Subject: Tracked robot car for our teaching catalogue

Hello,

We sell teaching kits to schools, colleges and university labs from a catalogue. We want a tracked robot car that runs ROS. It maps a room with a lidar, plans a route and drives it, while students follow on its own touch screen. We expect to sell 2,000 a year at a middle price.

Our courses fix three items:
- Raspberry Pi 4B: 85 x 56 mm, four 2.7 mm holes on 58 x 49.
- RPLIDAR A1: 97 x 70 mm, 58 high, beam 49 above its feet. Four M2.5 feet, 70 apart lengthwise, 40 apart in front and 56 behind. Nothing on the robot may block its view.
- 7-inch touch screen: 165 x 100 mm, four M3 bushes on 152 x 90, sockets on its back.

The robot must fit a storage box of 360 x 270 x 260 mm and weigh no more than 3.5 kg, so that a pupil can carry it. It works indoors on hard floor and carpet, crosses 10 mm sills and climbs 15 degree ramps with 0.5 kg of students' equipment on top. It should drive at 0.2 m/s and resolve its travel to 1 mm. Pressing the screen's edge with 10 N must not tip it.

It runs on 12 V nominal for three hours; reckon with 30 W on average. Batteries above 100 Wh are a burden to ship. A teacher must be able to change the battery with a screwdriver, without lifting off the electronics. The battery's voltage should show before the computer has started, and one switch should cut everything. A jammed track must not burn out a motor, and hands must not meet sharp edges.

We are a sheet-metal and light machining shop. Our deburring drum takes nothing longer than 250 mm, and we can pay only for small moulds, about palm size.

Regards,
Product manager, teaching kits

## Design

**What the robot has to withstand**

Positions are x rearward from the front idler's axle, y to the right and z up from the floor. I plan for 3.1 kg empty and 3.6 kg loaded, or 35.3 N.

- 15 degree ramp: 35.3 × sin 15° / 2 = 4.6 N per track.
- Turning on the spot on carpet, friction 1: 35.3 × 172.5 / (4 × 201) = 7.6 N per track, for short spells.
- Hard landing: the whole weight on one wheel.
- Energy: 30 W × 3 h = 90 Wh, against the shipping limit of 100 Wh.

**Keeping the lidar's view clear**

1. *The screen lies flat behind the lidar.* The beam is at z 226.6 and the screen's face at 196. Tilted up by about 18 degrees, the 100 mm screen would reach the beam. With the lidar above the screen, its 97 x 70 mm base would cover much of the display. In line, with the screen overhanging the tracks at the rear, the robot is 322 mm long.

2. *One deck carries both.* It is 4 mm black acrylic, with its top at z 177.6. Acrylic insulates above open circuit boards. The 51.6 mm below it holds the computer, whose sockets reach z 147.4, and the screen's HDMI plug, which hangs down to 154.6.

**Staying upright on a ramp**

3. *The battery lies low and forward, the motors at the rear.* I estimate the empty centre of mass at x 136, z 96. The last road wheel is at x 201, so the robot tips backward at atan(65/96) = 34 degrees. A 0.59 kg battery just ahead of the motors, at x 170, would move the centre of mass back 20 mm and lower that to 25 degrees.

4. *Twelve 18650 cells, three in series and four in parallel.* They give 11.1 V × 8.4 Ah = 93 Wh. Nine of the same cells give 70 Wh, or 2.3 hours.

**A hull that opens from below**

5. *Two side plates joined by separate cross plates*, all in 2 mm aluminium 5052-H32. A moulded hull far exceeds a palm-sized mould. A one-piece folded tub with a closed floor would force the battery out past the electronics. Here the battery has its own tray, which slides 9 mm back and drops out.

6. *The hull is 142 mm wide.* Two motors end to end take 2 × 60 = 120 mm of the 138 mm inside. A 9 mm gap and a 41 mm track on each side make 242 mm.

**Driving the tracks**

7. *Bought chains of 75 nylon links on steel pins, pitch 8.5 mm.* A moulded rubber belt would need a large mould, and one tear would scrap it. A chain is repaired link by link.

8. *The sprocket is at the rear*, so driving forward loads the short run from the last road wheel and leaves the top run slack. It has 17 teeth, so one turn moves 144.5 mm.

9. *12 V gearmotors, 25 mm, 45:1, rated 0.14 N m at 100 rpm, 0.59 N m at stall.* On the 23.1 mm pitch radius, the ramp needs 4.6 × 0.0231 = 0.106 N m and the carpet turn 0.175 N m. A 30:1 box would give about 0.14 × 30/45 = 0.093 N m, too little for the ramp. The encoder gives 11 × 45 = 495 pulses a turn, or 0.29 mm each.

10. *Each sprocket is two laser-cut discs on a turned coupling.* It has no outer bearing. The track's centre is 29 mm beyond the gearbox bush, so 25.5 N of pull at stall puts 740 N mm on it. An outboard bearing would need a bracket outside the track. Wear stays open: the motor's maker must confirm this side load, or that bracket has to be added.

**Wheels and track tension**

11. *Ten 37 mm wheels, without springs*, since the floors are flat. Each runs on two 625 bearings on an M5 bolt. The whole weight on one wheel gives 35.3 × 29.5 = 1,040 N mm at the hull. In the 4.0 mm thread core that is about 165 N/mm², and the 350 N of clamping adds 350 / 12.6 = 28 N/mm². A class 4.8 bolt, which yields at 340, bears the sum of 193.

12. *The top roller sets the tension.* Its 31 mm of slot travel changes the track's path by about 8.6 mm, just over one link, so a worn track can be reset with one link less. A sliding front idler would take up over 1.5 mm per millimetre moved, which is harder to set by hand.

**Power and leads**

13. The battery feeds a 10 A fuse, the main switch in the rear plate and the controller. The controller drives both motors and supplies the computer with 5.1 V; a bought converter feeds the screen. Each motor is limited to 3 A, and its self-resetting fuse holds 1.25 A and opens at 2.5 A. If an encoder shows a jam, the controller must cut off both motors; this isn't in the model yet.

14. Motor and battery leads rise through a grommet in the top plate. Supply and return wires lie side by side, so that their fields largely cancel at the compass. The two motor leads are alike and keyed. A voltmeter on the deck works as soon as the switch is on.

**How the pieces are made**

- Side plates: laser, one bend. At about 292 mm they are too long for the drum, so their rims are chamfered on the mill, and the ends of their bends and the edges of their flanges are broken by hand before anodising.
- Top, front and rear plates, battery tray and sprocket discs: laser, with bends where needed, then the drum. The top plate is 223.5 mm long.
- Lower plate: turret punch, which also forms its threaded collars, then two bends and the drum.
- All the aluminium sheet parts are anodised blue.
- Couplings: turned aluminium 6061-T6, 4,000 a year.
- Wheels: moulded acetal, 20,000 a year, with bored bearing seats. Axle spacers: moulded PA6.
- Deck: laser-cut with its film on.
- Controller: four-layer FR4 board.
- Bought: motors, tracks, bearings, battery, computer, lidar, screen, modules, posts, screws and leads.

**Order of assembly**

1. Fit a motor to each side plate; join the plates with the front, lower and rear plates.
2. Fit couplings, sprockets and wheels. Lay and close the tracks, then raise the rollers until they are just taut.
3. Add the top plate, controller, computer and modules.
4. Build the deck on the bench with lidar, screen and voltmeter. Fasten it with two screws from above and two from below, then plug in its leads.
5. Slide in the battery on its tray, drive four screws and plug it in.

**Check against the brief**

- Fixed items: met; holes for the computer on 58 x 49, lidar on 70 x 40 and 56, screen on 152 x 90.
- Box: met, 322 x 242 x 236 mm in 360 x 270 x 260.
- Mass: met by estimate, 3.1 of 3.5 kg; to be weighed.
- Lidar view: met by the robot itself, 30.6 mm below the beam. Equipment more than 44 mm tall would enter the beam. Question to the buyer: does yours stay below that?
- Payload: 0.5 kg on the two front corners beside the lidar; to be tested. Placed behind the lidar, it lowers the tipping angle to an estimated 28 degrees.
- Speed: met at 12 V, 0.24 m/s at rated load. Missed at that load near an empty battery: at 9 V the motor turns at about 67 rpm, or 0.16 m/s. Question to the buyer: is that acceptable towards the end of a charge, or should we look for a motor with a faster winding, which draws more current? Speed on a level floor is to be tested.
- Ramp: gravity takes 0.106 of 0.14 N m; track drag to be tested, as is the nylon's grip, which must exceed tan 15° = 0.27; if it slips, the links need rubber pads.
- Carpet: turning on the spot takes 0.175 N m, above the rated 0.14, so it is for short spells only, which the controller must time by the winding's heat; to be tested.
- Sills: clearance met, 13.1 mm under the wheel lugs for 10 mm; the climb itself to be tested.
- Travel: met, 0.29 mm per pulse against 1 mm; track slip is not seen, nor the gears' play on reversing, which must be measured.
- Screen press: met by estimate; at the screen's rearmost ears, the nose lifts at 3.1 × 9.81 × 65/98.5 = 20 N, against 10 N.
- Supply: the shipping limit is met with 93 Wh. The voltage falls short, 11.1 V nominal against 12 V, though a full battery gives 12.6 V. Question to the buyer: do your courses accept this as a 12 V supply? Running time: 93/30 = 3.1 h, a thin margin that cells aged by 4% have lost; to be tested. If it falls short, 2.2 Ah cells give 98 Wh.
- Battery change, voltage display, single switch: met; four screws from the sides and a plug from below, voltmeter and all loads behind the switch. There is no separate emergency stop.
- Jammed track: limited and fused, the cut-off still to come; to be tested, above all near an empty battery, where the stall current of 3 × 9/12 = 2.25 A is below the 2.5 A at which the fuse opens. The controller must therefore cut off both motors when an encoder shows that a driven one fails to start or stalls, and keep them off until a user restarts them. Left running, the other motor would swing the robot round, on carpet above its rated load.
- Sharp edges: met on the aluminium. The mill's chamfer leaves the short ends of the side plates' bends as cut, and also the flanges' long edges, which lie under the top plate. All of these are therefore broken with a hand deburring tool before anodising, which adds handwork on 4,000 plates a year. The deck's laser-cut edges have no such step yet and must be scraped.
- Drum and mould limits: met, 223.5 of 250 mm, and a 37 mm wheel.
- Mapping and route driving: computer and lidar are fitted; the software has yet to be shown.
- Price: not costed; due before release.

Two more weak spots: motors and lidar are unsealed against dust, so carpet runs must show whether the motors need covers, and the short nylon spacer at the roller's slot bears about 17 N/mm² under 350 N of bolt force, so its creep needs a test.

design.py (build123d, millimetres) builds the pieces and their assembly, and ends with product, the parts list, where each made piece names the folder of its shop programs. Its other words: bodies: what moves as one, the first standing still; joins: how the copies of a body hold; joints: a tree, each at 0 in the pose drawn; couples: gears, screws, belts and cables; rolls: how it runs on the floor; cables: drawn only; order: each copy with the way it comes from, and how far; show: about six seconds of the product at work; along: threaded on before the wire is fixed; carries: the load of its use; yearly: how many are made in a year; spec: the ratings, loads, sizes and flows of such a product; drives: what moves each axis; tools: tool points with their payload. Part 1 of 3:

FILE: design.py
"""Tracked ROS lidar robot car. x runs from the front idler to the rear, y to the robot's right, z up from the floor."""

from functools import cache
from math import acos, atan2, cos, degrees, dist, pi, radians, sin, tan

from build123d import *


# Sheet and screws
SHEET, BEND_R = 2, 2
CLEAR = {2.5: 2.9, 3: 3.4, 5: 5.5}  # ISO 273 medium
THREAD_PITCH = {2.5: 0.45, 3: 0.5, 4: 0.7, 5: 0.8}
PAN_HEAD = {2.5: (5, 2.1), 3: (5.6, 2.4), 5: (9.5, 3.7)}  # ISO 7045
DRILL_POINT = 118
LEAD_IN = 0.3
EDGE_BREAK = 0.3  # the side plates' rims are chamfered on both faces, and the other plates tumbled
CLINCH_HOLE, CLINCH_SHANK, CLINCH_D, CLINCH_H = 4.2, 0.9, 6.3, 1.5  # M3 self-clinching nut

# Track
LINKS, PITCH, TRACK_W, TRACK_Y = 75, 8.5, 41, 100.5  # the pitch is from pin to pin of the pulled track
KNUCKLE_R, GROUSER_H, GROUSER_W, KNUCKLE_GAP = 1.7, 2.4, 1.8, 0.2
NARROW_KNUCKLES = [(4.5, 7.5), (16.5, 19)]
WEB_OUT, WEB_IN = 0.6, 1.1
WINDOW = (8.4, 11.6)
HORN_Y, HORN_T, HORN_H, HORN_ROOT, HORN_TIP = 6, 1.7, 6.5, 4.4, 2.4
RIBS, RIB_H = [(-0.4, 0.4), (3.5, 4.3), (7.7, 8.1), (11.7, 12.5), (15.5, 16.3)], 1.6
PIN_D, PIN_L, KNURL_D, KNURL_L = 1.5, 38, 1.65, 2.5
PIN_EYE_D = 1.7  # a pin is tight in the narrow knuckles and turns in the eyes of the wide ones
LINK_HOLES = PITCH - (PIN_EYE_D - PIN_D) / 2  # from seat to eye: the pull lays each pin against the far side of its eye, which makes up the pitch

# Free wheels
WHEEL_D, WHEEL_W, WHEEL_WALL, WHEEL_RIBS, WHEEL_RIB_T = 37, 11, 2.4, 6, 1.1
BEARING_BORE, BEARING_D, BEARING_W = 5, 16, 5  # 625
BEARING_SEAT_D, WHEEL_WEB_D, POCKET_R, POCKET_FLOOR_R = 15.92, 13.5, 1, 0.6
WEB_RELIEF = 0.2  # the web is thinner than the washer between the bearings, so the bolt can't preload them
SPACER_D, SPACER_BORE, LONG_SPACER, SHORT_SPACER = 9.5, 5.2, 18, 6
DRAFT = 0.6
ROAD_Z = GROUSER_H + KNUCKLE_R + WHEEL_D / 2
IDLER = (0, 56)
ROAD_WHEELS = [(x, ROAD_Z) for x in (28.5, 117.5, 201)]
ROLLER_X, ROLLER_SLOT = 136, (62, 93)  # takes up a whole link, so a worn track is set again with one link less

# Sprockets
SPROCKET, TEETH, TIP_D, TOOTH_FLANK, TOOTH_PLAY = (233, 62.5), 17, 50, 30, 0.08
PITCH_R = PITCH / 2 / sin(pi / TEETH)
DISC_GAP, DISC_SCREW_R, DISC_SPACER_D = 18, 12, 5
DISC_WINDOW_R, DISC_CHORD, DISC_WINDOW_CORNER, INDEX_R, INDEX_D = 18.5, 9.3, 2, 18.3, 2
COUPLING_D, COUPLING_FLAT, COUPLING_FLAT_L, COUPLING_THREAD_L, COUPLING_CHAMFER = 13, 5, 20.5, 10, 0.5
COUPLING_BORE_L, COUPLING_NOSE = 9, 2  # the shaft's end stops on the bore's flat floor; the chamfered nose passes the motor's screws
SET_SCREW_AT, SET_SCREW_L, D_HOLE_PLAY = 5, 5, 0.15

# 25 mm gearmotor
GEARBOX_D, GEARBOX_L, CAN_D, CAN_L, GEAR_RATIO = 25, 21, 24.4, 31, 45
BOSS_D, BOSS_H, BOSS_HOLE_D, MOTOR_HOLES = 7, 2.5, 7.3, 17
SHAFT_D, SHAFT_L, SHAFT_FLAT, SHAFT_FLAT_L, SHAFT_PLAY = 4, 12, 1.5, 8, 0.03
ENCODER_Z, ENCODER_T, ENCODER_REACH = -GEARBOX_L - CAN_L, 1.2, 18

# Hull
HULL_Y, HULL_TOP = 71, 120
INNER_Y, DECKING_Z = HULL_Y - SHEET, HULL_TOP + SHEET
WALL_TOP = HULL_TOP - SHEET - BEND_R
DISC_IN, DISC_OUT = TRACK_Y - DISC_GAP / 2, TRACK_Y + DISC_GAP / 2
COUPLING_Y = INNER_Y + SHAFT_L - COUPLING_BORE_L  # pushed home
COUPLING_L = DISC_OUT - COUPLING_Y
FLANGE_X, FLANGE_W, TAB_W, TAB_L = (37, 264), 9, 20, 26
NOSE, EAR_R, LUG_R, ARCH_TOPS = (3.5, 70), 11, 9.5, (27.5, 26)
KEEL, TAIL, TAIL_TOP = (243, 27), (281, 50), (267, 113)
SPARE_HOLES = [(50, 83, 3.4), (143, 41, 3.4), (205, 39, 5), (219, 46, 5), (224, 38, 3), (236, 39, 10)]
CORNER_R, SLOT_W = 2, 3
TOP_X, TOP_W, TOP_CHAMFER = (39.5, 263), 136, 4
TOP_SCREW_X, TOP_SCREW_Y = (53, 253), 60
TAB_PLAY = 1  # slots under the top plate's screws take up the scatter of the bends
TOP_SLOTS_X, TOP_FRONT_SLOTS = [(138, 185), (192, 236), (96, 102)], [(-49, -41), (-29, 29), (41, 49)]
TOP_SPARE_HOLES = [(251, -46, 6), (251, 46, 6), (61, -46, 3), (61, 46, 3), (134, -35, 3), (139, -29, 3)]
CABLE_WINDOW, GROMMET_WALL, GROMMET_LIP = (109, 12, 20, 50), 1, 1.5  # centre and size
FLANGE_HOLE = 8

FRONT_FOOT, FRONT_SLOPE, FRONT_L, FRONT_DEPTH, FRONT_SCREWS = (5, 69.5), 55, 53.5, 14, (9, 44)
FRONT_PEAK, FRONT_CHIN, FRONT_SHOULDER, FRONT_HOLE = 5, 7, 47, (43.5, 10)
GRILLE_BARS, GRILLE_FIRST_BAR, GRILLE_PITCH, GRILLE_BAR_W = 6, 13.3, 6, 3
GRILLE_RIM = [(33.5, 10), (25, 6), (16.5, 10), (16.5, 32), (22, 46.5), (29, 50), (33.5, 44), (35, 28)]
LOWER_FOOT, LOWER_L, LOWER_DEPTH, LOWER_SCREWS, LOWER_HOLE = (8.5, 37), 30, 14, (7, 19.5), 9.5
LOWER_SLOTS, LOWER_SLOT_PITCH, LOWER_EYE = (78, 88, 78), 7.5, (53, 8)
COLLAR_D, COLLAR_H = 3 + SHEET, 1.3  # drawn collars lengthen the lower plate's threads
TIE_Y, TIE_W, TIE_T, TIE_H, TIE_HEAD = 16.5, 3.6, 1, 28, (5, 6, 4)
REAR_SCREW, REAR_LEAN, REAR_DEPTH = (264, 106), 12.5, 13
REAR_L, REAR_SCREWS, REAR_SLOTS, SWITCH_AT, JACK_AT = 61, (5, 56), (38, 52), (20, 47), (20, -47)
REAR_NOTCH = (15, 62)  # a driver passes here on its way up to the rear posts
SWITCH_CUTOUT, SWITCH_TABS, SWITCH_DEPTH, TAB, RECEPTACLE = (13, 19.4), 7, 17.1, (0.8, 4.8, 5.6), (3.6, 7, 12)  # KCD1 rocker
JACK_THREAD, JACK_HOLE, JACK_DEPTH = 8, 8.2, 13  # DC socket 5.5 x 2.1, M8 x 1
TRAY_X, TRAY_L, TRAY_DEPTH, TRAY_SCREWS, TRAY_SLOTS = 40, 59, 14, (9, 50), (4.5, 29.5, 54.5)  # level with the lower plate; it slides back and drops out between the wheels' nuts
TRAY_TOP = LOWER_FOOT[1] + SHEET
CROSS_SLOT_L, CROSS_SLOT_Y = 48, 31

# Battery
BATTERY, CELL_D, CELL_L, TAPE_T, TAPE_PITCH = (68, 112, 38), 18, 65, 2, 25
BATTERY_X, BATTERY_Z = TRAY_X + TRAY_L - BATTERY[0] / 2, TRAY_TOP + TAPE_T  # low and forward, against rearing on a slope
PACK_SOCKET_Y, PACK_PLUG, PACK_PITCH = 8, (15.8, 6, 5.5), 3.96  # JST VH, four poles
FUSES_Y, FUSE, BLADE, BLADE_PITCH, FUSE_HOLDER = (30, -14), (10.9, 3.6, 8.8), (2.8, 0.8, 6.5), 8.1, (16, 6.7, 7.5)  # mini blade fuses, ISO 8820-3

# Controller, posts and deck
BOARD_X, BOARD_L, BOARD_W, BOARD_T, BOARD_HOLES, BOARD_HOLE_D = 68, 54, 80, 1.6, (46, 72), 3.2
BOARD_POST, DECK_POST, SCREEN_POST, SMALL_POST = 10, 20, 10, 8
POST_AF, POST_BORE_L = {2.5: 4.5, 3: 5}, 7
DECK_STUD, SCREEN_STUD, SCREEN_POST_BORE_L, RELIEF_D, RELIEF_L = 6, 4, 5.5, 2.3, 1
BOARD_Z = DECKING_Z + BOARD_POST
BOARD_TOP = BOARD_Z + BOARD_T
DECK_Z, DECK_T = BOARD_TOP + 2 * DECK_POST, 4
DECK_TOP, REAR_POST = DECK_Z + DECK_T, BOARD_POST + 2 * DECK_POST  # on each rear post lies a washer as thick as the controller
PAYLOAD_X = 65  # the load lies on the deck's two free corners, beside the lidar's nose
DECK_X, DECK_Y = (40, 115, 194, 295), (56, 65, 81)
BOARD_POSTS = [(BOARD_X + a * BOARD_HOLES[0] / 2, b * BOARD_HOLES[1] / 2) for a in (-1, 1) for b in (-1, 1)]
FRONT_POSTS, REAR_POSTS = BOARD_POSTS[:2], [(254, -24.5), (254, 24.5)]
DECK_WINDOWS = [(125, -28.5, 30, 19), (125, 28.5, 30, 19), (75.5, 0, 9, 28), (180, 0, 9, 20)]
SCREEN_WINDOW = (232, 41, 18, 54)
DECK_SPARE_HOLES = [(153, 54), (166, 26)]
DATA_SOCKET, POWER_SOCKET = (58, -41), (57, 45)  # mouths
SHIELD_LEGS, SHIELD_HOLE_D = (13.1, 10.3), 2.3  # USB-A socket: apart, and behind its mouth
MOTOR_SOCKETS, TERMINAL = [(88, -22.3), (88, -3.7)], (89, 11.5)
READOUT_SOCKET, MODULE_SOCKET, IMU_SOCKET = (72, 35), (90, 24), (80.5, 31.5)

# Computer: Raspberry Pi 4 Model B, measured from its corner at the card and the power inlet
PI_L, PI_W, PI_T, PI_MARGIN, PI_HOLES = 85, 56, 1.4, 3.5, (58, 49)
PI_CORNER, PI_Z = (222, -6.5), DECKING_Z + SMALL_POST
PI_POSTS = [(PI_CORNER[0] - PI_MARGIN - a, PI_CORNER[1] - PI_MARGIN - b) for a in (0, PI_HOLES[0]) for b in (0, PI_HOLES[1])]
PORT_FACE, USB2_AT, USB3_AT, ETHERNET_AT, USB_LEVELS = 87.5, 9, 27, 45.75, (4, 12.3)
INLET_AT, HDMI_AT, AUDIO_AT, SIDE_FACE = 11.2, (26, 39.5), 54, -1.2
PROCESSOR_AT, PROCESSOR_H, HEADER_AT, HEADER_PITCH = (29.25, 32.5), 2.4, (32.5, 52.5), 2.54
USB_A, MICRO_USB, USB_C, MICRO_HDMI, HDMI = (12, 4.5, 9), (6.9, 1.9, 4), (8.3, 2.5, 6), (5.9, 2.3, 5.5), (13.9, 4.5, 7)  # tongues
SHELL_T, USB_TONGUE, TONGUE_ROOT, SINK, SINK_PINS = 0.4, (11.5, 11, 1.8), 3, (20, 20, 6), 7

# Lidar: RPLIDAR A1, measured from the foot of its head's axis
LIDAR_X, HEAD_D, HEAD_TOP, HEAD_AIM = 122.5, 70, 58, 204
LIDAR_FEET = [(-42, -20), (-42, 20), (28, -28), (28, 28)]
BASE_Z, BASE_TOP, LIDAR_BOARD_Z, LIDAR_FOOT_D, LIDAR_THREAD_L = 28, 34, 10.5, 5, 8
BASE_RIM = [(-62, 0), (-57, 13), (-33, 29.5), (0, 35), (28.5, 31.6), (31, 30.2), (31.5, 27), (31.5, 15), (35, 0)]
LIDAR_MOTOR_X, LIDAR_MOTOR_D, LIDAR_MOTOR_Z = -45.5, 32, 9
BELT_Z, BELT_D, HEAD_BELT_R, PULLEY_BELT_R = 36.5, 2, 35, 9.3
TABLE_TOP, BEAM_Z, OPTICS_Y = 38.5, 49, 19
LID_SCREW_R, LID_SCREW_ANGLES, LID_RING = 29, (0, 135, -135), (30, 31.5, 0.3)
DRUM_D, DRUM_Z, NOSE_NOTCH_X, MOTOR_SEAT_Z = 52, 14, -54, 30
SPINDLE_D, LIDAR_BEARING_D, LIDAR_BEARING_W, LIDAR_BEARING_Z = 25, 37, 7, 26  # 6805
LIDAR_SOCKET, ADAPTER, FOAM_T = (4, 28), (164, 14), 1

# Screen, readout and modules
SCREEN_X, SCREEN_L, SCREEN_W, DISPLAY_L, DISPLAY_W = 244, 100, 165, 87, 156
SCREEN_Z, SCREEN_BOARD_T, SCREEN_FRAME_Z, SCREEN_GLASS_Z, SCREEN_H = DECK_TOP + SCREEN_POST, 1.6, 4.5, 7.4, 8.4
SCREEN_POSTS, SCREEN_EAR = [(SCREEN_X + a, b) for a in (-45, 45) for b in (-76, 76)], (5.5, 8)
SCREEN_PORTS, SCREEN_PORT_H = (26, 44, 58), 7  # HDMI, touch, power
READOUT_X, READOUT_HOLES, READOUT_T, READOUT = 53, 28, 1.2, (14, 23, 8.5)
READOUT_POSTS, READOUT_Z = [(READOUT_X, b * READOUT_HOLES / 2) for b in (-1, 1)], DECK_TOP + SMALL_POST
CONVERTER, CONVERTER_HOLES, IMU, IMU_HOLES = (175, 50.5), (48, 17), (152, 24), 26
MODULE_T, MODULE_Z, TAIL_L = 1.6, DECKING_Z + SMALL_POST, 2.5  # on posts, clear of their solder tails
CONVERTER_POSTS = [(CONVERTER[0] + a * CONVERTER_HOLES[0] / 2, CONVERTER[1] + b * CONVERTER_HOLES[1] / 2) for a in (-1, 1) for b in (-1, 1)]
IMU_POSTS = [(IMU[0] + a * IMU_HOLES / 2, IMU[1]) for a in (-1, 1)]
MODULE_POSTS = CONVERTER_POSTS + IMU_POSTS

MIN_Z, MAX_Z = (Align.CENTER, Align.CENTER, Align.MIN), (Align.CENTER, Align.CENTER, Align.MAX)
SIDES = {"left": -1, "right": 1}
UP, DOWN, AHEAD, BACK, LEFT, RIGHT = (0, 0, 1), (0, 0, -1), (-1, 0, 0), (1, 0, 0), (0, -1, 0), (0, 1, 0)


def polar(centre, radius, angle):
    return centre[0] + radius * cos(radians(angle)), centre[1] + radius * sin(radians(angle))


def at(x, y, z, up=(0, 0, 1), along=None):
    """A place: the piece's z axis points up, its x axis along."""
    return Plane((x, y, z), x_dir=along or ((0, 1, 0) if abs(up[0]) > 0.9 else (1, 0, 0)), z_dir=up).location


def halve(wrong, low, high):
    """The value between low and high at which wrong() rises through zero."""
    for _ in range(40):
        middle = (low + high) / 2
        low, high = (middle, high) if wrong(middle) < 0 else (low, middle)
    return middle


def loop_round(circles):
    """The taut line round circles (x, z, radius), anticlockwise, as a function of the length from the first circle's zero angle."""
    normals = [atan2(b[1] - a[1], b[0] - a[0]) - acos((a[2] - b[2]) / dist(a[:2], b[:2])) for a, b in zip(circles, circles[1:] + circles[:1])]

    def point(length):
        angle, k = 0, 0
        while True:
            here, there, normal = circles[k % len(circles)], circles[(k + 1) % len(circles)], normals[k % len(circles)]
            arc = (normal - angle) % (2 * pi) * here[2]
            if length <= arc:
                return polar(here, here[2], degrees(angle + length / here[2]))
            start, end = polar(here, here[2], degrees(normal)), polar(there, there[2], degrees(normal))
            if length <= arc + dist(start, end):
                return polar(start, length - arc, degrees(normal) + 90)
            length, angle, k = length - arc - dist(start, end), normal, k + 1

    return point


def track_pins(roller_z):
    """The hinge pins, a pitch apart, starting in the third gap behind the top of the sprocket."""
    ride = WHEEL_D / 2 + KNUCKLE_R
    point = loop_round([(*SPROCKET, PITCH_R), *((*c, ride) for c in ((ROLLER_X, roller_z), IDLER, ROAD_WHEELS[0], ROAD_WHEELS[-1]))])
    lengths = [PITCH_R * radians(90 - 3 * 360 / TEETH)]
    for _ in range(LINKS):
        last = point(lengths[-1])
        lengths.append(halve(lambda s: dist(point(s), last) - PITCH, lengths[-1], lengths[-1] + 2 * PITCH))
    return [point(s) for s in lengths]


def slack(roller_z):
    pins = track_pins(roller_z)
    return pins[0][1] - pins[-1][1]


ROLLER = (ROLLER_X, halve(slack, *ROLLER_SLOT))  # raised in its slot until the track is taut
PINS = track_pins(ROLLER[1])
WHEELS = {"idler": IDLER, "front wheel": ROAD_WHEELS[0], "middle wheel": ROAD_WHEELS[1], "rear wheel": ROAD_WHEELS[2], "roller": ROLLER}

# The cross plates: x along the plate, y across the hull, z the way its flanges point
FRONT_PLACE = at(FRONT_FOOT[0], 0, FRONT_FOOT[1], (sin(radians(FRONT_SLOPE)), 0, -cos(radians(FRONT_SLOPE))), (cos(radians(FRONT_SLOPE)), 0, sin(radians(FRONT_SLOPE))))
LOWER_PLACE = at(LOWER_FOOT[0], 0, LOWER_FOOT[1])
REAR_OUT, REAR_DOWN = (cos(radians(REAR_LEAN)), 0, sin(radians(REAR_LEAN))), (sin(radians(REAR_LEAN)), 0, -cos(radians(REAR_LEAN)))
REAR_PLACE = at(REAR_SCREW[0], 0, REAR_SCREW[1], REAR_OUT, REAR_DOWN) * Pos(-REAR_SCREWS[0], 0, -FLANGE_HOLE)
TRAY_PLACE = at(TRAY_X, 0, TRAY_TOP - SHEET)


def flange_screws(place, stations, height):
    return [(p.X, p.Z) for p in ((place * Pos(x, 0, height)).position for x in stations)]


LOWER_FIXINGS = flange_screws(LOWER_PLACE, LOWER_SCREWS, LOWER_HOLE)
HULL_FIXINGS = flange_screws(FRONT_PLACE, FRONT_SCREWS, FLANGE_HOLE) + flange_screws(REAR_PLACE, REAR_SCREWS, FLANGE_HOLE)
TRAY_FIXINGS = flange_screws(TRAY_PLACE, TRAY_SCREWS, FLANGE_HOLE)
TOP_FIXINGS = [(x, side * TOP_SCREW_Y) for x in TOP_SCREW_X for side in (-1, 1)]


# ---------------------------------------------------------------- Hull

def side_wall():
    """The upright face of a side plate; its y is the height above the floor."""
    front, middle, rear = ROAD_WHEELS
    with BuildSketch() as wall:
        with BuildLine():
            Polyline(TAIL, TAIL_TOP, (FLANGE_X[1], WALL_TOP), (FLANGE_X[0], WALL_TOP), NOSE, polar(IDLER, EAR_R, 115))
            CenterArc(IDLER, EAR_R, 115, 105)
            Line(polar(IDLER, EAR_R, 220), polar(front, LUG_R, 220))
            for lug, start, end in ((front, 220, 305), (middle, 235, 305), (rear, 235, 280)):
                CenterArc(lug, LUG_R, start, end - start)
            for a, b, top in zip(ROAD_WHEELS, ROAD_WHEELS[1:], ARCH_TOPS):
                ThreePointArc(polar(a, LUG_R, 305), ((a[0] + b[0]) / 2, top), polar(b, LUG_R, 235))
            ThreePointArc(polar(rear, LUG_R, 280), KEEL, TAIL)
        make_face()
        fillet([v for v in wall.vertices() if min(dist((v.X, v.Y), p) for p in (TAIL, TAIL_TOP, NOSE)) < 0.1], 2 * CORNER_R)
        with Locations(IDLER, *ROAD_WHEELS):
            Circle(CLEAR[5] / 2, mode=Mode.SUBTRACT)
        with Locations((ROLLER_X, sum(ROLLER_SLOT) / 2)):
            SlotCenterToCenter(ROLLER_SLOT[1] - ROLLER_SLOT[0], CLEAR[5], rotation=90, mode=Mode.SUBTRACT)
        with Locations(SPROCKET):
            Circle(BOSS_HOLE_D / 2, mode=Mode.SUBTRACT)
            with PolarLocations(MOTOR_HOLES / 2, 4):
                Circle(CLEAR[3] / 2, mode=Mode.SUBTRACT)
        with Locations(*LOWER_FIXINGS, *HULL_FIXINGS, *TRAY_FIXINGS):
            Circle(CLEAR[3] / 2, mode=Mode.SUBTRACT)
        for x, z, d in SPARE_HOLES:
            with Locations((x, z)):
                Circle(d / 2, mode=Mode.SUBTRACT)
    return wall.sketch


def side_flange():
    """The flat of the top flange, with a tab at each end; its y runs inward from the wall's outer face."""
    (x0, x1), root, flare = FLANGE_X, SHEET + BEND_R, TAB_W - FLANGE_W
    with BuildSketch() as flange:
        Polygon((x0, root), (x1, root), (x1, TAB_W), (x1 - TAB_L + flare / 2, TAB_W), (x1 - TAB_L, FLANGE_W), (x0 + TAB_L, FLANGE_W), (x0 + TAB_L - flare / 2, TAB_W), (x0, TAB_W), align=None)
        fillet([v for v in flange.vertices() if v.Y > root + 1], CORNER_R)
    return flange.sketch


@cache
def make_right_side_plate():
    wall, flange = side_wall(), side_flange()
    with BuildPart() as plate:
        extrude(wall, SHEET, dir=(0, 0, 1))
        with BuildSketch(Plane.YZ.offset(FLANGE_X[0])):
            with Locations((WALL_TOP, SHEET + BEND_R)):
                Circle(SHEET + BEND_R)
                Circle(BEND_R, mode=Mode.SUBTRACT)
                Rectangle(SHEET + BEND_R, SHEET + BEND_R, align=(Align.MIN, Align.MAX), mode=Mode.INTERSECT)
        extrude(amount=FLANGE_X[1] - FLANGE_X[0])
        extrude(Plane.XZ.offset(-HULL_TOP) * flange, SHEET, dir=(0, -1, 0))
        with BuildSketch(Plane.XZ.offset(-HULL_TOP)):
            with Locations(*((x, HULL_Y - TOP_SCREW_Y) for x in TOP_SCREW_X)):
                Circle(CLINCH_HOLE / 2)
        extrude(amount=SHEET, mode=Mode.SUBTRACT)
    return plate.part


def make_left_side_plate():
    right = make_right_side_plate()
    with BuildPart() as plate:
        mirror(right, Plane.XY)
    return plate.part


def top_outline():
    with BuildSketch() as top:
        with Locations((sum(TOP_X) / 2, 0)):
            Rectangle(TOP_X[1] - TOP_X[0], TOP_W)
        chamfer(top.vertices(), TOP_CHAMFER)
        with Locations(*TOP_FIXINGS):
            SlotCenterToCenter(TAB_PLAY, CLEAR[3], rotation=90, mode=Mode.SUBTRACT)
        with Locations(*BOARD_POSTS, *REAR_POSTS):
            Circle(CLEAR[3] / 2, mode=Mode.SUBTRACT)
        with Locations(*PI_POSTS[::2], *CONVERTER_POSTS[::2], *IMU_POSTS):  # the outer posts of computer and converter stand in the long slots
            Circle(CLEAR[2.5] / 2, mode=Mode.SUBTRACT)
        for side in (-1, 1):
            for x0, x1 in TOP_SLOTS_X:
                with Locations(((x0 + x1) / 2, side * PI_POSTS[1][1])):
                    SlotOverall(x1 - x0, SLOT_W, mode=Mode.SUBTRACT)
        for x, y, d in TOP_SPARE_HOLES:
            with Locations((x, y)):
                Circle(d / 2, mode=Mode.SUBTRACT)
        for y0, y1 in TOP_FRONT_SLOTS:
            with Locations((FRONT_POSTS[0][0], (y0 + y1) / 2)):
                SlotOverall(y1 - y0, SLOT_W, rotation=90, mode=Mode.SUBTRACT)
        with Locations(CABLE_WINDOW[:2]):
            RectangleRounded(*CABLE_WINDOW[2:], 2 * CORNER_R, mode=Mode.SUBTRACT)
    return top.sketch


def make_top_plate():
    with BuildPart() as plate:
        extrude(top_outline(), SHEET)
    return plate.part


def make_grommet():
    """It lines the cable window of the top plate."""
    with BuildPart() as grommet:
        for more, z0, z1 in ((GROMMET_LIP, -GROMMET_WALL, 0), (0, 0, SHEET), (GROMMET_LIP, SHEET, SHEET + GROMMET_WALL)):
            with BuildSketch(Plane.XY.offset(z0)):
                RectangleRounded(*(size + 2 * more for size in CABLE_WINDOW[2:]), 2 * CORNER_R + more)
                RectangleRounded(*(size - 2 * GROMMET_WALL for size in CABLE_WINDOW[2:]), 2 * CORNER_R - GROMMET_WALL, mode=Mode.SUBTRACT)
            extrude(amount=z1 - z0)
    return grommet.part


WEB_W = 2 * (INNER_Y - SHEET - BEND_R)


def cross_plate(web, length, depth, stations, height, hole_d):
    """A web with a flange bent up at each end."""
    with BuildPart() as plate:
        extrude(web, SHEET, dir=(0, 0, 1))
        with BuildSketch(Plane.YZ):
            RectangleRounded(2 * INNER_Y, 4 * depth, SHEET + BEND_R, align=(Align.CENTER, Align.MIN))
            with Locations((0, SHEET)):
                RectangleRounded(2 * (INNER_Y - SHEET), 4 * depth, BEND_R, align=(Align.CENTER, Align.MIN), mode=Mode.SUBTRACT)
            Rectangle(4 * INNER_Y, 2 * depth, mode=Mode.INTERSECT)
            Rectangle(WEB_W, 2 * depth, mode=Mode.SUBTRACT)
        extrude(amount=length)
        fillet(plate.edges().filter_by(Axis.Y).group_by(Axis.Z)[-1], CORNER_R)
        with BuildSketch(Plane.XZ):
            with Locations(*((x, height) for x in stations)):
                Circle(hole_d / 2)
        extrude(amount=HULL_Y, both=True, mode=Mode.SUBTRACT)
    return plate.part


def front_web():
    with BuildSketch() as grille:
        with BuildLine():
            for k in range(0, len(GRILLE_RIM), 2):
                ThreePointArc(*(GRILLE_RIM[(k + n) % len(GRILLE_RIM)] for n in range(3)))
        make_face()
        with Locations(*((0, GRILLE_FIRST_BAR + k * GRILLE_PITCH) for k in range(GRILLE_BARS))):
            Rectangle(2 * FRONT_L, GRILLE_BAR_W, mode=Mode.SUBTRACT)
        mirror(about=Plane.XZ)
    with BuildSketch() as web:
        with BuildLine():
            Polyline((0, FRONT_SHOULDER), (0, WEB_W / 2), (FRONT_L, WEB_W / 2), (FRONT_L, FRONT_SHOULDER), (FRONT_L + FRONT_PEAK, 0),
                     (FRONT_L, -FRONT_SHOULDER), (FRONT_L, -WEB_W / 2), (0, -WEB_W / 2), (0, -FRONT_SHOULDER))
            ThreePointArc((0, -FRONT_SHOULDER), (-FRONT_CHIN, 0), (0, FRONT_SHOULDER))
        make_face()
        fillet(web.vertices().sort_by(Axis.X)[-1], FRONT_L)
        with Locations((FRONT_HOLE[0], 0)):
            Circle(FRONT_HOLE[1] / 2, mode=Mode.SUBTRACT)
        add(grille.sketch, mode=Mode.SUBTRACT)
    return web.sketch


def make_front_plate():
    return cross_plate(front_web(), FRONT_L, FRONT_DEPTH, FRONT_SCREWS, FLANGE_HOLE, CLINCH_HOLE)


def lower_web():
    with BuildSketch() as web:
        Rectangle(LOWER_L, WEB_W, align=(Align.MIN, Align.CENTER))
        for k, length in enumerate(LOWER_SLOTS):
            with Locations((LOWER_L / 2 + (k - 1) * LOWER_SLOT_PITCH, 0)):
                SlotOverall(length, SLOT_W, rotation=90, mode=Mode.SUBTRACT)
        with Locations((LOWER_L / 2, -LOWER_EYE[0]), (LOWER_L / 2, LOWER_EYE[0])):
            Circle(LOWER_EYE[1] / 2, mode=Mode.SUBTRACT)
    return web.sketch


def make_lower_plate():
    channel = cross_plate(lower_web(), LOWER_L, LOWER_DEPTH, LOWER_SCREWS, LOWER_HOLE, 3)
    with BuildPart() as plate:
        add(channel)
        for side in SIDES.values():
            with BuildSketch(Plane.XZ.offset(side * (INNER_Y - SHEET))):
                with Locations(*((x, LOWER_HOLE) for x in LOWER_SCREWS)):
                    Circle(COLLAR_D / 2)
                    Circle(3 / 2, mode=Mode.SUBTRACT)
            extrude(amount=-side * COLLAR_H)
    return plate.part


def make_cable_tie():
    """A loose loop round the lower plate's front edge and through its last slot, to hold the leads of what the user adds."""
    length = LOWER_L / 2 + LOWER_SLOT_PITCH - SLOT_W / 2
    with BuildPart() as tie:
        with BuildSketch(Plane.XZ):
            with Locations((length / 2, TIE_H / 2 - TIE_T)):
                RectangleRounded(length + 2 * TIE_T, TIE_H, 1.5 * TIE_T)
                Rectangle(length, TIE_H - 2 * TIE_T, mode=Mode.SUBTRACT)
        extrude(amount=TIE_W / 2, both=True)
        with Locations((length / 2, 0, TIE_H - 2 * TIE_T)):
            Box(*TIE_HEAD, align=MIN_Z)
    return tie.part


def slotted_web(length, rows):
    with BuildSketch() as web:
        Rectangle(length, WEB_W, align=(Align.MIN, Align.CENTER))
        with Locations(*((x, side * CROSS_SLOT_Y) for x in rows for side in (-1, 1))):
            SlotOverall(CROSS_SLOT_L, SLOT_W, rotation=90, mode=Mode.SUBTRACT)
    return web.sketch


def rear_web():
    slotted = slotted_web(REAR_L, REAR_SLOTS)
    with BuildSketch() as web:
        add(slotted)
        with Locations(SWITCH_AT):
            Rectangle(*SWITCH_CUTOUT, mode=Mode.SUBTRACT)
        with Locations(JACK_AT):
            Circle(JACK_HOLE / 2, mode=Mode.SUBTRACT)
        RectangleRounded(2 * REAR_NOTCH[0], REAR_NOTCH[1], CORNER_R, mode=Mode.SUBTRACT)
    return web.sketch


def make_rear_plate():
    return cross_plate(rear_web(), REAR_L, REAR_DEPTH, REAR_SCREWS, FLANGE_HOLE, CLINCH_HOLE)


def tray_web():
    return slotted_web(TRAY_L, TRAY_SLOTS)


def make_battery_tray():
    return cross_plate(tray_web(), TRAY_L, TRAY_DEPTH, TRAY_SCREWS, FLANGE_HOLE, CLINCH_HOLE)


# ---------------------------------------------------------------- Running gear

def wide_knuckles():
    (a0, a1), (b0, _) = NARROW_KNUCKLES
    return [(-b0 + KNUCKLE_GAP, -a1 - KNUCKLE_GAP), (-a0 + KNUCKLE_GAP, a0 - KNUCKLE_GAP), (a1 + KNUCKLE_GAP, b0 - KNUCKLE_GAP)]


def both_ways(spans):
    return [span for y0, y1 in spans for span in ((y0, y1), (-y1, -y0))]


def link_blank():
    """A link without its pin holes: x from pin to pin, y across the track, z toward the wheels."""
    edge = KNUCKLE_R + KNUCKLE_GAP
    with BuildPart() as link:
        with Locations((PITCH / 2, 0, -WEB_OUT)):
            Box(PITCH - 2 * edge, TRACK_W, WEB_OUT + WEB_IN, align=MIN_Z)
        for x, inward, spans in ((0, 1, both_ways(NARROW_KNUCKLES)), (PITCH, -1, wide_knuckles())):
            for y0, y1 in spans:
                with BuildSketch(Plane.XZ.offset(-y1)):
                    with Locations((x, 0)):
                        Circle(KNUCKLE_R)
                        Polygon((-KNUCKLE_R * 0.95, -KNUCKLE_R * 0.3), (-GROUSER_W / 2, -GROUSER_H), (GROUSER_W / 2, -GROUSER_H), (KNUCKLE_R * 0.95, -KNUCKLE_R * 0.3), align=None)
                    with Locations((x + inward * edge / 2, -WEB_OUT)):
                        Rectangle(edge, WEB_OUT + WEB_IN, align=(Align.CENTER, Align.MIN))
                extrude(amount=y1 - y0)
        for y0, y1 in sorted(set(both_ways(RIBS))):
            with BuildSketch(Plane.XZ.offset(-y1)):
                Polygon((edge, -WEB_OUT), (edge + WEB_OUT, -RIB_H), (PITCH - WEB_IN, -RIB_H), (PITCH - WEB_IN, -WEB_OUT), align=None)
            extrude(amount=y1 - y0)
        for y0, y1 in both_ways([WINDOW]):
            with BuildSketch(Plane.XZ.offset(-y1)):
                with Locations((PITCH - KNUCKLE_R * 0.95, 0)):
                    Rectangle(PITCH, 2 * GROUSER_H, align=(Align.MAX, Align.CENTER))
                with Locations((PITCH, 0)):
                    Rectangle(PITCH, GROUSER_H, align=(Align.MAX, Align.MIN))
                    Circle(KNUCKLE_R, mode=Mode.SUBTRACT)
            extrude(amount=y1 - y0, mode=Mode.SUBTRACT)
        for side in (-1, 1):
            for z, length, thickness in ((WEB_IN, HORN_ROOT, HORN_T), (HORN_H, HORN_TIP, HORN_T * 0.65)):
                with BuildSketch(Plane.XY.offset(z)):
                    with Locations((PITCH / 2, side * (HORN_Y + HORN_T / 2))):
                        Rectangle(length, thickness)
            loft()
    return link.part


def make_track_link():
    blank = link_blank()
    with BuildPart() as link:
        add(blank)
        for x, d in ((0, PIN_D), (LINK_HOLES, PIN_EYE_D)):
            with Locations((x, 0, 0)):
                Cylinder(d / 2, TRACK_W, rotation=(90, 0, 0), mode=Mode.SUBTRACT)
    return link.part


def turned(*outline):
    """A solid of revolution about z from its half section (radius, z)."""
    with BuildPart() as piece:
        with BuildSketch(Plane.XZ):
            Polygon(*outline, align=None)
        revolve(axis=Axis.Z)
    return piece.part


PIN_OUTLINE = [(0, 0), (PIN_D / 2 - 0.2, 0), (PIN_D / 2, LEAD_IN), (PIN_D / 2, PIN_L - KNURL_L), (KNURL_D / 2, PIN_L - KNURL_L + LEAD_IN), (KNURL_D / 2, PIN_L), (0, PIN_L)]


def make_track_pin():
    return turned(*PIN_OUTLINE)


def make_track():
    """The closed chain as it lies round the wheels; its y is 0 in the middle of the links."""
    link, pin = make_track_link(), make_track_pin()
    return Compound([Location((x, 0, z), (0, -turn, 0)) * link for (x, z), turn in zip(PINS, LINK_TURNS)] + [Location((x, PIN_L / 2, z), (90, 0, 0)) * pin for x, z in PINS[:LINKS]])


def make_wheel():
    """The plain face is at +z; the hidden one is cored out between ribs"""
    half, seat, rim, lean = WHEEL_W / 2, BEARING_SEAT_D / 2, WHEEL_D / 2, WHEEL_W * tan(radians(DRAFT))
    web = half - BEARING_W
    blank = turned((seat + LEAD_IN, -half), (rim, -half), (rim - lean, half - 0.5), (rim - lean - 0.5, half), (seat + LEAD_IN, half), (seat, half - LEAD_IN), (seat, web - WEB_RELIEF),
                   (WHEEL_WEB_D / 2, web - WEB_RELIEF), (WHEEL_WEB_D / 2, -web), (seat, -web), (seat, LEAD_IN - half))
    with BuildPart() as pocket:
        with BuildSketch() as sector:
            Circle(rim - WHEEL_WALL)
            Circle(seat + WHEEL_WALL, mode=Mode.SUBTRACT)
            Polygon((0, 0), *(polar((0, 0), WHEEL_D, side * 180 / WHEEL_RIBS) for side in (-1, 1)), align=None, mode=Mode.INTERSECT)
            with PolarLocations(rim / 2, WHEEL_RIBS, 180 / WHEEL_RIBS):
                Rectangle(rim, WHEEL_RIB_T, mode=Mode.SUBTRACT)
            fillet(sector.vertices(), POCKET_R)
        extrude(amount=WHEEL_W - WHEEL_WALL, taper=DRAFT)
        fillet(pocket.edges().group_by(Axis.Z)[-1], POCKET_FLOOR_R)
    with BuildPart() as wheel:
        add(blank)
        with Locations((0, 0, -half)):
            with PolarLocations(0, WHEEL_RIBS):
                add(pocket.part, mode=Mode.SUBTRACT)
    return wheel.part


def axle_spacer(length):
    lean, bore = length * tan(radians(DRAFT)), SPACER_BORE / 2
    return turned((bore + lean + LEAD_IN, 0), (SPACER_D / 2, 0), (SPACER_D / 2 - lean, length), (bore, length), (bore + lean, LEAD_IN))


def make_long_spacer():
    return axle_spacer(LONG_SPACER)


def make_short_spacer():
    return axle_spacer(SHORT_SPACER)


def disc_outline(inner):
    """A gap between teeth and a spacer screw lie on +x. The inner disc has a D for the coupling, the outer a hole for the end screw."""
    seat = KNUCKLE_R + TOOTH_PLAY
    with BuildSketch() as gap:
        Circle(seat)
        flanks = [polar((0, 0), seat, side * (90 + TOOTH_FLANK)) for side in (-1, 1)]
        Polygon(flanks[0], polar(flanks[0], PITCH / 2 + 1, -TOOTH_FLANK), polar(flanks[1], PITCH / 2 + 1, TOOTH_FLANK), flanks[1], align=None)
    with BuildSketch() as window:
        Circle(DISC_WINDOW_R)
        with Locations((-DISC_CHORD, 0)):
            Rectangle(TIP_D, TIP_D, align=(Align.MAX, Align.CENTER), mode=Mode.INTERSECT)
        fillet(window.vertices().group_by(Axis.X)[-1], DISC_WINDOW_CORNER)
    with BuildSketch() as centre:
        Circle(COUPLING_D / 2 + D_HOLE_PLAY if inner else CLEAR[5] / 2)
        with Locations((COUPLING_FLAT + D_HOLE_PLAY, 0)):
            Rectangle(TIP_D, TIP_D, align=(Align.MAX, Align.CENTER), mode=Mode.INTERSECT)
    with BuildSketch() as disc:
        Circle(TIP_D / 2)
        with PolarLocations(PITCH_R, TEETH):
            add(gap.sketch, mode=Mode.SUBTRACT)
        with PolarLocations(0, 3):
            add(window.sketch, mode=Mode.SUBTRACT)
        with PolarLocations(DISC_SCREW_R, 3):
            Circle(CLEAR[2.5] / 2, mode=Mode.SUBTRACT)
        with Locations((INDEX_R, 0)):
            Circle(INDEX_D / 2, mode=Mode.SUBTRACT)
        add(centre.sketch, mode=Mode.SUBTRACT)
    return disc.sketch


def make_outer_disc():
    with BuildPart() as disc:
        extrude(disc_outline(False), SHEET)
    return disc.part


def make_inner_disc():
    with BuildPart() as disc:
        extrude(disc_outline(True), SHEET)
    return disc.part


def drill_tip(d):
    return d / 2 / tan(radians(DRILL_POINT / 2))


def tap_drill(thread):
    return thread - THREAD_PITCH[thread]


def tapped_hole(thread, depth):
    """A blind tapped hole going down from z = 0, with its countersink; it is drilled three pitches deeper."""
    r, core, floor = thread / 2, tap_drill(thread) / 2, depth + 3 * THREAD_PITCH[thread]
    return turned((0, 0), (r + 0.2, 0), (r, -0.2), (r, -depth), (core, -depth), (core, -floor), (0, -floor - drill_tip(2 * core)))


def make_disc_spacer():
    r, bore = DISC_SPACER_D / 2, 2.5 / 2
    return turned((bore + 0.2, 0), (r - LEAD_IN, 0), (r, LEAD_IN), (r, DISC_GAP - LEAD_IN), (r - LEAD_IN, DISC_GAP), (bore + 0.2, DISC_GAP), (bore, DISC_GAP - 0.2), (bore, 0.2))


def make_coupling():
    r, bore = COUPLING_D / 2, SHAFT_D / 2
    blank = turned((0, COUPLING_BORE_L), (bore, COUPLING_BORE_L), (bore, LEAD_IN), (bore + LEAD_IN, 0),
                   (r - COUPLING_NOSE, 0), (r, COUPLING_NOSE), (r, COUPLING_L - COUPLING_CHAMFER), (r - COUPLING_CHAMFER, COUPLING_L), (0, COUPLING_L))
    hole = tapped_hole(5, COUPLING_THREAD_L)
    with BuildPart() as coupling:
        add(blank)
        with Locations((0, 0, COUPLING_L)):
            add(hole, mode=Mode.SUBTRACT)
        with Locations((COUPLING_FLAT, 0, COUPLING_L)):
            Box(COUPLING_D, COUPLING_D, COUPLING_FLAT_L, align=(Align.MIN, Align.CENTER, Align.MAX), mode=Mode.SUBTRACT)
        with Locations(Plane.YZ.shift_origin((0, 0, SET_SCREW_AT))):
            Cylinder(4 / 2, COUPLING_D, align=MIN_Z, mode=Mode.SUBTRACT)
    return coupling.part


# ---------------------------------------------------------------- Deck and posts

def deck_outline():
    steps = [(x, y) for y, span in zip(DECK_Y, zip(DECK_X, DECK_X[1:])) for x in span]
    with BuildSketch() as deck:
        Polygon(*((x, -y) for x, y in steps), *reversed(steps), align=None)
        fillet(deck.vertices(), 1)
        for x, y, length, width in (*DECK_WINDOWS, SCREEN_WINDOW):
            with Locations((x, y)):
                RectangleRounded(length, width, 1, mode=Mode.SUBTRACT)
        with Locations(*FRONT_POSTS, *REAR_POSTS, *((x, side * y) for x, y in DECK_SPARE_HOLES for side in (-1, 1)), *SCREEN_POSTS):
            Circle(CLEAR[3] / 2, mode=Mode.SUBTRACT)
        with Locations(*READOUT_POSTS, *((LIDAR_X + x, y) for x, y in LIDAR_FEET)):
            Circle(CLEAR[2.5] / 2, mode=Mode.SUBTRACT)
    return deck.sketch


def make_deck():
    with BuildPart() as deck:
        extrude(deck_outline(), DECK_T)
    return deck.part


def post(thread, length, stud=0, depth=0):
    """A hexagon post on z = 0: tapped through, or to depth from the top and, if it has no stud below, from the bottom too."""
    flats, r = POST_AF[thread] / 2, thread / 2
    crown = turned((0, 0), (flats, 0), (flats + 1, 1), (flats + 1, length - 1), (flats, length), (0, length))
    if depth:
        hole = tapped_hole(thread, depth)
    else:
        hole = turned((0, 0), (r + 0.2, 0), (r, -0.2), (r, 0.2 - length), (r + 0.2, -length), (0, -length))
    tail = stud and turned((0, 0), (0, -stud), (r - 0.4, -stud), (r, 0.4 - stud), (r, -RELIEF_L), (RELIEF_D / 2, -RELIEF_L), (RELIEF_D / 2, 0))
    with BuildPart() as piece:
        with BuildSketch():
            RegularPolygon(flats, 6, major_radius=False)
        extrude(amount=length)
        add(crown, mode=Mode.INTERSECT)
        with Locations((0, 0, length)):
            add(hole, mode=Mode.SUBTRACT)
        if stud:
            add(tail)
        elif depth:
            add(hole, rotation=(180, 0, 0), mode=Mode.SUBTRACT)
    return piece.part


def make_board_post():
    return post(3, BOARD_POST)


def make_deck_post():
    return post(3, DECK_POST, DECK_STUD, POST_BORE_L)


def make_rear_post():
    return post(3, REAR_POST, 0, POST_BORE_L)


def make_screen_post():
    return post(3, SCREEN_POST, SCREEN_STUD, SCREEN_POST_BORE_L)


def make_small_post():
    return post(2.5, SMALL_POST)


def make_controller():
    with BuildPart() as board:
        with BuildSketch():
            RectangleRounded(BOARD_L, BOARD_W, CORNER_R)
            with GridLocations(*BOARD_HOLES, 2, 2):
                Circle(BOARD_HOLE_D / 2, mode=Mode.SUBTRACT)
            with Locations((POWER_SOCKET[0] - BOARD_X, POWER_SOCKET[1] - SHIELD_LEGS[1])):
                with GridLocations(SHIELD_LEGS[0], 0, 2, 1):
                    Circle(SHIELD_HOLE_D / 2, mode=Mode.SUBTRACT)
        extrude(amount=BOARD_T)
    return board.part


# ---------------------------------------------------------------- Standard parts

def make_screw(d, length):
    """ISO 7045."""
    head, high = PAN_HEAD[d]
    blank = turned((0, -length), (0.38 * d, -length), (d / 2, 0.12 * d - length), (d / 2, 0), (head / 2, 0), (head / 2, 0.45 * high), (0.42 * head, 0.8 * high), (0.29 * head, high), (0, high))
    with BuildPart() as screw:
        add(blank)
        with Locations((0, 0, high)):
            for turn in (0, 90):
                Box(0.5 * head, 0.12 * head, 0.55 * high, rotation=(0, 0, turn), align=MAX_Z, mode=Mode.SUBTRACT)
    return screw.part


def make_set_screw():
    """ISO 4026, M4."""
    blank = turned((0, -SET_SCREW_L), (1.55, -SET_SCREW_L), (2, 0.5 - SET_SCREW_L), (2, 0), (0, 0))
    with BuildPart() as screw:
        add(blank)
        with BuildSketch():
            RegularPolygon(1, 6, major_radius=False)
        extrude(amount=-2, mode=Mode.SUBTRACT)
    return screw.part


def make_nut(d, flats, high, collar=0):
    """ISO 4035, or ISO 7040 with its nylon collar."""
    crown = turned((d / 2, 0), (flats / 2, 0), (flats * 0.6, flats * 0.08), (flats * 0.6, high - flats * 0.08), (flats / 2, high), (d / 2, high))
    with BuildPart() as nut:
        with BuildSketch():
            RegularPolygon(flats / 2, 6, major_radius=False)
        extrude(amount=high)
        add(crown, mode=Mode.INTERSECT)
        if collar:
            with Locations((0, 0, high)):
                Cone(flats * 0.47, flats * 0.4, collar, align=MIN_Z)
                Cylinder(d / 2, collar, align=MIN_Z, mode=Mode.SUBTRACT)
    return nut.part


def make_clinch_nut():
    return turned((3 / 2, -CLINCH_SHANK), (CLINCH_HOLE / 2, -CLINCH_SHANK), (CLINCH_HOLE / 2, 0), (CLINCH_D / 2, 0), (CLINCH_D / 2, CLINCH_H), (3 / 2, CLINCH_H))


def ring(bore, outside, z0, z1):
    return turned((bore / 2, z0), (outside / 2, z0), (outside / 2, z1), (bore / 2, z1))


def outer_ring(shield, land, outside, width):
    """The outer ring of a ball bearing with its two shields."""
    return turned((land / 2, 0), (outside / 2, 0), (outside / 2, width), (land / 2, width), (land / 2, width - 0.3), (shield / 2, width - 0.3), (shield / 2, 0.3), (land / 2, 0.3))


def block(length, width, high, corner=0):
    with BuildPart() as piece:
        with BuildSketch():
            RectangleRounded(length, width, corner) if corner else Rectangle(length, width)
        extrude(amount=high)
    return piece.part


def make_switch():
    """KCD1 rocker, 10 A at 12 V."""
    with BuildPart() as switch:
        Box(21, 15, 2, align=MIN_Z)
        Box(19, 12.7, 11, align=MAX_Z)
        with GridLocations(SWITCH_TABS, 0, 2, 1):
            Box(*TAB[:2], SWITCH_DEPTH, align=MAX_Z)
        with BuildSketch(Plane.XZ):
            Polygon((-8.3, 2), (8.3, 2), (8.3, 5), (-8.3, 3), align=None)
        extrude(amount=5, both=True)
        with BuildSketch(Plane.XZ):  # spring clips behind the panel
            Polygon((9, -SHEET), (10.3, -SHEET), (9, -9), align=None)
            mirror(about=Plane.YZ)
        extrude(amount=1.5, both=True)
    return switch.part


def make_receptacle():
    """An insulated push-on receptacle for a tab of the switch; its mouth is at z = 0."""
    with BuildPart() as receptacle:
        Box(*RECEPTACLE, align=MAX_Z)
        Box(TAB[0] - PLUG_GRIP, TAB[1] - PLUG_GRIP, TAB[2], align=MAX_Z, mode=Mode.SUBTRACT)
    return receptacle.part

def make_charge_socket():
    """A 5.5 x 2.1 panel socket; its flange lies on z = 0."""
    r = JACK_THREAD / 2
    return turned((0, -JACK_DEPTH), (3.25, -JACK_DEPTH), (3.25, -8), (r, -8), (r, 0), (r + 1, 0), (r + 1, 2), (2.8, 2), (2.8, -8), (1, -8), (1, 1), (0, 1))


# ---------------------------------------------------------------- Gearmotor

def make_gearbox():
    r, wall = GEARBOX_D / 2, 0.8
    sleeve = turned((SHAFT_D / 2, BOSS_H), (BOSS_D / 2 - LEAD_IN, BOSS_H), (BOSS_D / 2, BOSS_H - LEAD_IN), (BOSS_D / 2, 0), (r, 0), (r, -GEARBOX_L), (3, -GEARBOX_L),
                    (3, 2 - GEARBOX_L), (r - wall, 2 - GEARBOX_L), (r - wall, -5), (SHAFT_D / 2, -5))
    with BuildPart() as gearbox:
        add(sleeve)
        with GridLocations(MOTOR_HOLES, 0, 2, 1):
            Cylinder(3 / 2, 5, align=MAX_Z, mode=Mode.SUBTRACT)
        for k, (y, z) in enumerate(((6.5, -18.5), (-6.5, -15.5), (6.5, -12.5), (-6.5, -10))):  # spur stages on their pins
            with Locations((0, y, z)):
                Cylinder(4.5, 1.5, align=MIN_Z)
        with Locations((0, -6.5, 2 - GEARBOX_L), (0, 6.5, 2 - GEARBOX_L)):
            Cylinder(1, GEARBOX_L - 7, align=MIN_Z)
    return gearbox.part


def make_motor_shaft():
    r = (SHAFT_D - SHAFT_PLAY) / 2
    blank = turned((0, -6.5), (1.1, -6.5), (1.1, -7.5), (5, -7.5), (5, -5.1), (r, -5.1), (r, SHAFT_L - LEAD_IN), (r - LEAD_IN, SHAFT_L), (0, SHAFT_L))
    with BuildPart() as shaft:
        add(blank)
        with Locations((SHAFT_FLAT, 0, SHAFT_L)):
            Box(SHAFT_D, SHAFT_D, SHAFT_FLAT_L, align=(Align.MIN, Align.CENTER, Align.MAX), mode=Mode.SUBTRACT)
    return shaft.part


def make_motor_can():
    """The drawn can with its magnets, bushes and brush cap."""
    r, front, back = CAN_D / 2, -GEARBOX_L, ENCODER_Z
    return turned((1.02, front), (r, front), (r, back), (1.02, back), (1.02, back + 3), (r - 1, back + 3), (r - 1, back + 8), (8, back + 8), (8, front - 4), (r - 1, front - 4), (r - 1, front - 2), (1.02, front - 2))


def make_motor_rotor():
    """Shaft, armature, commutator and the encoder's 22-pole magnet."""
    front, back = -GEARBOX_L, ENCODER_Z
    return turned((0, -6.7), (1, -6.7), (1, front - 2.1), (7.6, front - 2.1), (7.6, back + 8), (2.5, back + 8), (2.5, back + 3.1), (1, back + 3.1), (1, back - 5), (7, back - 5), (7, back - 8), (0, back - 8))


ENCODER_PLUG = (12.4, 3, 5)  # JST PA, six poles at 2 mm
ENCODER_MOUTH = at(0, ENCODER_REACH, ENCODER_Z - ENCODER_T - 2.25, RIGHT)


def make_encoder_board():
    room = plug_room(ENCODER_PLUG)
    with BuildPart() as board:
        with BuildSketch(Plane.XY.offset(ENCODER_Z)):
            Circle(CAN_D / 2)
            Rectangle(16, ENCODER_REACH, align=(Align.CENTER, Align.MIN))
            Circle(2, mode=Mode.SUBTRACT)
        extrude(amount=-ENCODER_T)
        with Locations((0, 0, ENCODER_Z - ENCODER_T)):
            with PolarLocations(9, 2, 225, 180):
                Box(1.5, 4, 6.5, align=MAX_Z)  # Hall sensors
        with Locations(ENCODER_MOUTH):
            Box(14, 4.5, 7, align=MAX_Z)
            add(room, mode=Mode.SUBTRACT)
    return board.part


# ---------------------------------------------------------------- Plugs and sockets: the mouth is at z = 0, and the lead leaves along +z

def tongue_outline(tongue, more=0):
    """USB-A and the wire plugs are square; the small plugs are round-ended."""
    wide, thick = tongue[0] + 2 * more, tongue[1] + 2 * more
    with BuildSketch() as outline:
        RectangleRounded(wide, thick, 0.8 + more) if tongue[1] < 3 else Rectangle(wide, thick)
    return outline.sketch


def make_socket(tongue, length, wall=SHELL_T):
    outside, inside = tongue_outline(tongue, wall), tongue_outline(tongue)
    with BuildPart() as socket:
        extrude(outside, -length)
        extrude(inside, -tongue[2], mode=Mode.SUBTRACT)
    return socket.part


NECK, CAP_L, RELIEF = 2, 1.5, 5
PLUG_GRIP = 0.04  # the sockets' spring contacts
BIG_GRIP, SMALL_GRIP, HDMI_GRIP = (15, 7.5, 15), (10.5, 6, 16), (19, 9, 16)


def plug_length(grip):
    return NECK + grip[2] + 2 * CAP_L + RELIEF


def make_plug(tongue, grip, sleeved=True):
    """A moulded plug: tongue, grip and strain relief."""
    wide, thick, length = grip
    blade = tongue_outline(tongue, PLUG_GRIP / 2)
    with BuildPart() as plug:
        extrude(Pos(0, 0, -tongue[2]) * blade, tongue[2] + NECK)
        with BuildSketch(Plane.XY.offset(NECK)):
            RectangleRounded(wide - sleeved, thick - sleeved, thick / 3)
        extrude(amount=length + 2 * CAP_L)
        with Locations((0, 0, plug_length(grip))):
            Cone(thick / 2 - 0.6, 2, RELIEF, align=MAX_Z)
    return plug.part


def make_plug_sleeve(grip):
    wide, thick, length = grip
    with BuildPart() as sleeve:
        with BuildSketch(Plane.XY.offset(NECK + CAP_L)):
            RectangleRounded(wide, thick, thick / 3 + 0.5)
            RectangleRounded(wide - 1, thick - 1, thick / 3, mode=Mode.SUBTRACT)
        extrude(amount=length)
    return sleeve.part


XH_PITCH, XH_H, WIRE_PLUG_H = 2.5, 7, 3


def xh(poles):
    """The tongue of a JST XH plug."""
    return (poles - 1) * XH_PITCH + 3.3, 4.15, 5.5


def plug_room(tongue):
    """The room for a wire plug, with the keyway that lets it in one way round only."""
    with BuildPart() as room:
        Box(*tongue, align=MAX_Z)
        with Locations((0, tongue[1] / 2, 0)):
            Box(1.5, 2, 4, align=MAX_Z)
    return room.part


def make_wire_socket(tongue):
    room = plug_room(tongue)
    with BuildPart() as socket:
        Box(tongue[0] + 1.6, tongue[1] + 1.6, XH_H, align=MAX_Z)
        add(room, mode=Mode.SUBTRACT)
    return socket.part


def make_wire_plug(tongue, poles, pitch=XH_PITCH):
    with BuildPart() as plug:
        with Locations((0, 0, -tongue[2])):
            Box(tongue[0] + PLUG_GRIP, tongue[1] + PLUG_GRIP, tongue[2] + WIRE_PLUG_H, align=MIN_Z)
        with Locations((0, tongue[1] / 2, -3.5)):
            Box(1.2, 1.4, 3.5 + WIRE_PLUG_H, align=MIN_Z)  # key
        with Locations((0, 0, WIRE_PLUG_H)):
            with GridLocations(pitch, 0, poles, 1):
                Box(pitch - 0.7, 2, 1, align=MAX_Z, mode=Mode.SUBTRACT)
    return plug.part


TERMINAL_SIZE, TERMINAL_PITCH, TERMINAL_WIRE_Z = (7.6, 7.6, 9), 3.5, 3


def make_terminal():
    """A two-pole screw terminal on z = 0, its wire holes toward +x."""
    with BuildPart() as terminal:
        Box(*TERMINAL_SIZE, align=MIN_Z)
        chamfer(terminal.edges().filter_by(Axis.Y).group_by(Axis.Z)[-1], 1.5)
        with GridLocations(0, TERMINAL_PITCH, 1, 2):
            with Locations((0, 0, TERMINAL_SIZE[2])):
                Cylinder(1.4, 1.5, align=MAX_Z, mode=Mode.SUBTRACT)
            with Locations((TERMINAL_SIZE[0] / 2, 0, TERMINAL_WIRE_Z)):
                Box(6, 2.4, 2.6, mode=Mode.SUBTRACT)
    return terminal.part


# ---------------------------------------------------------------- Lidar

def lidar_outline():
    nose, cheek, flank, waist, hip, lug, tail, heel, back = BASE_RIM
    with BuildSketch() as outline:
        with BuildLine():
            ThreePointArc((cheek[0], -cheek[1]), nose, cheek)
            ThreePointArc((heel[0], -heel[1]), back, heel)
            for side in (-1, 1):
                a, b, c, d, e, f, g = ((x, side * y) for x, y in (cheek, flank, waist, hip, lug, tail, heel))
                ThreePointArc(a, b, c)
                Line(c, d)
                ThreePointArc(d, e, f)
                Line(f, g)
        make_face()
    return outline.sketch


def sunk_screw_head(d):
    """The room round a cross-head screw that is sunk below z = 0."""
    with BuildPart() as room:
        Cylinder(d / 2, 1.6, align=MAX_Z)
        with Locations((0, 0, -1.6)):
            Cone(d / 2 - 0.4, d / 2 - 0.9, 1, align=MIN_Z, mode=Mode.SUBTRACT)
        for turn in (0, 90):
            Box(d / 2, 0.5, 1.5, rotation=(0, 0, turn), align=MAX_Z)
    return room.part
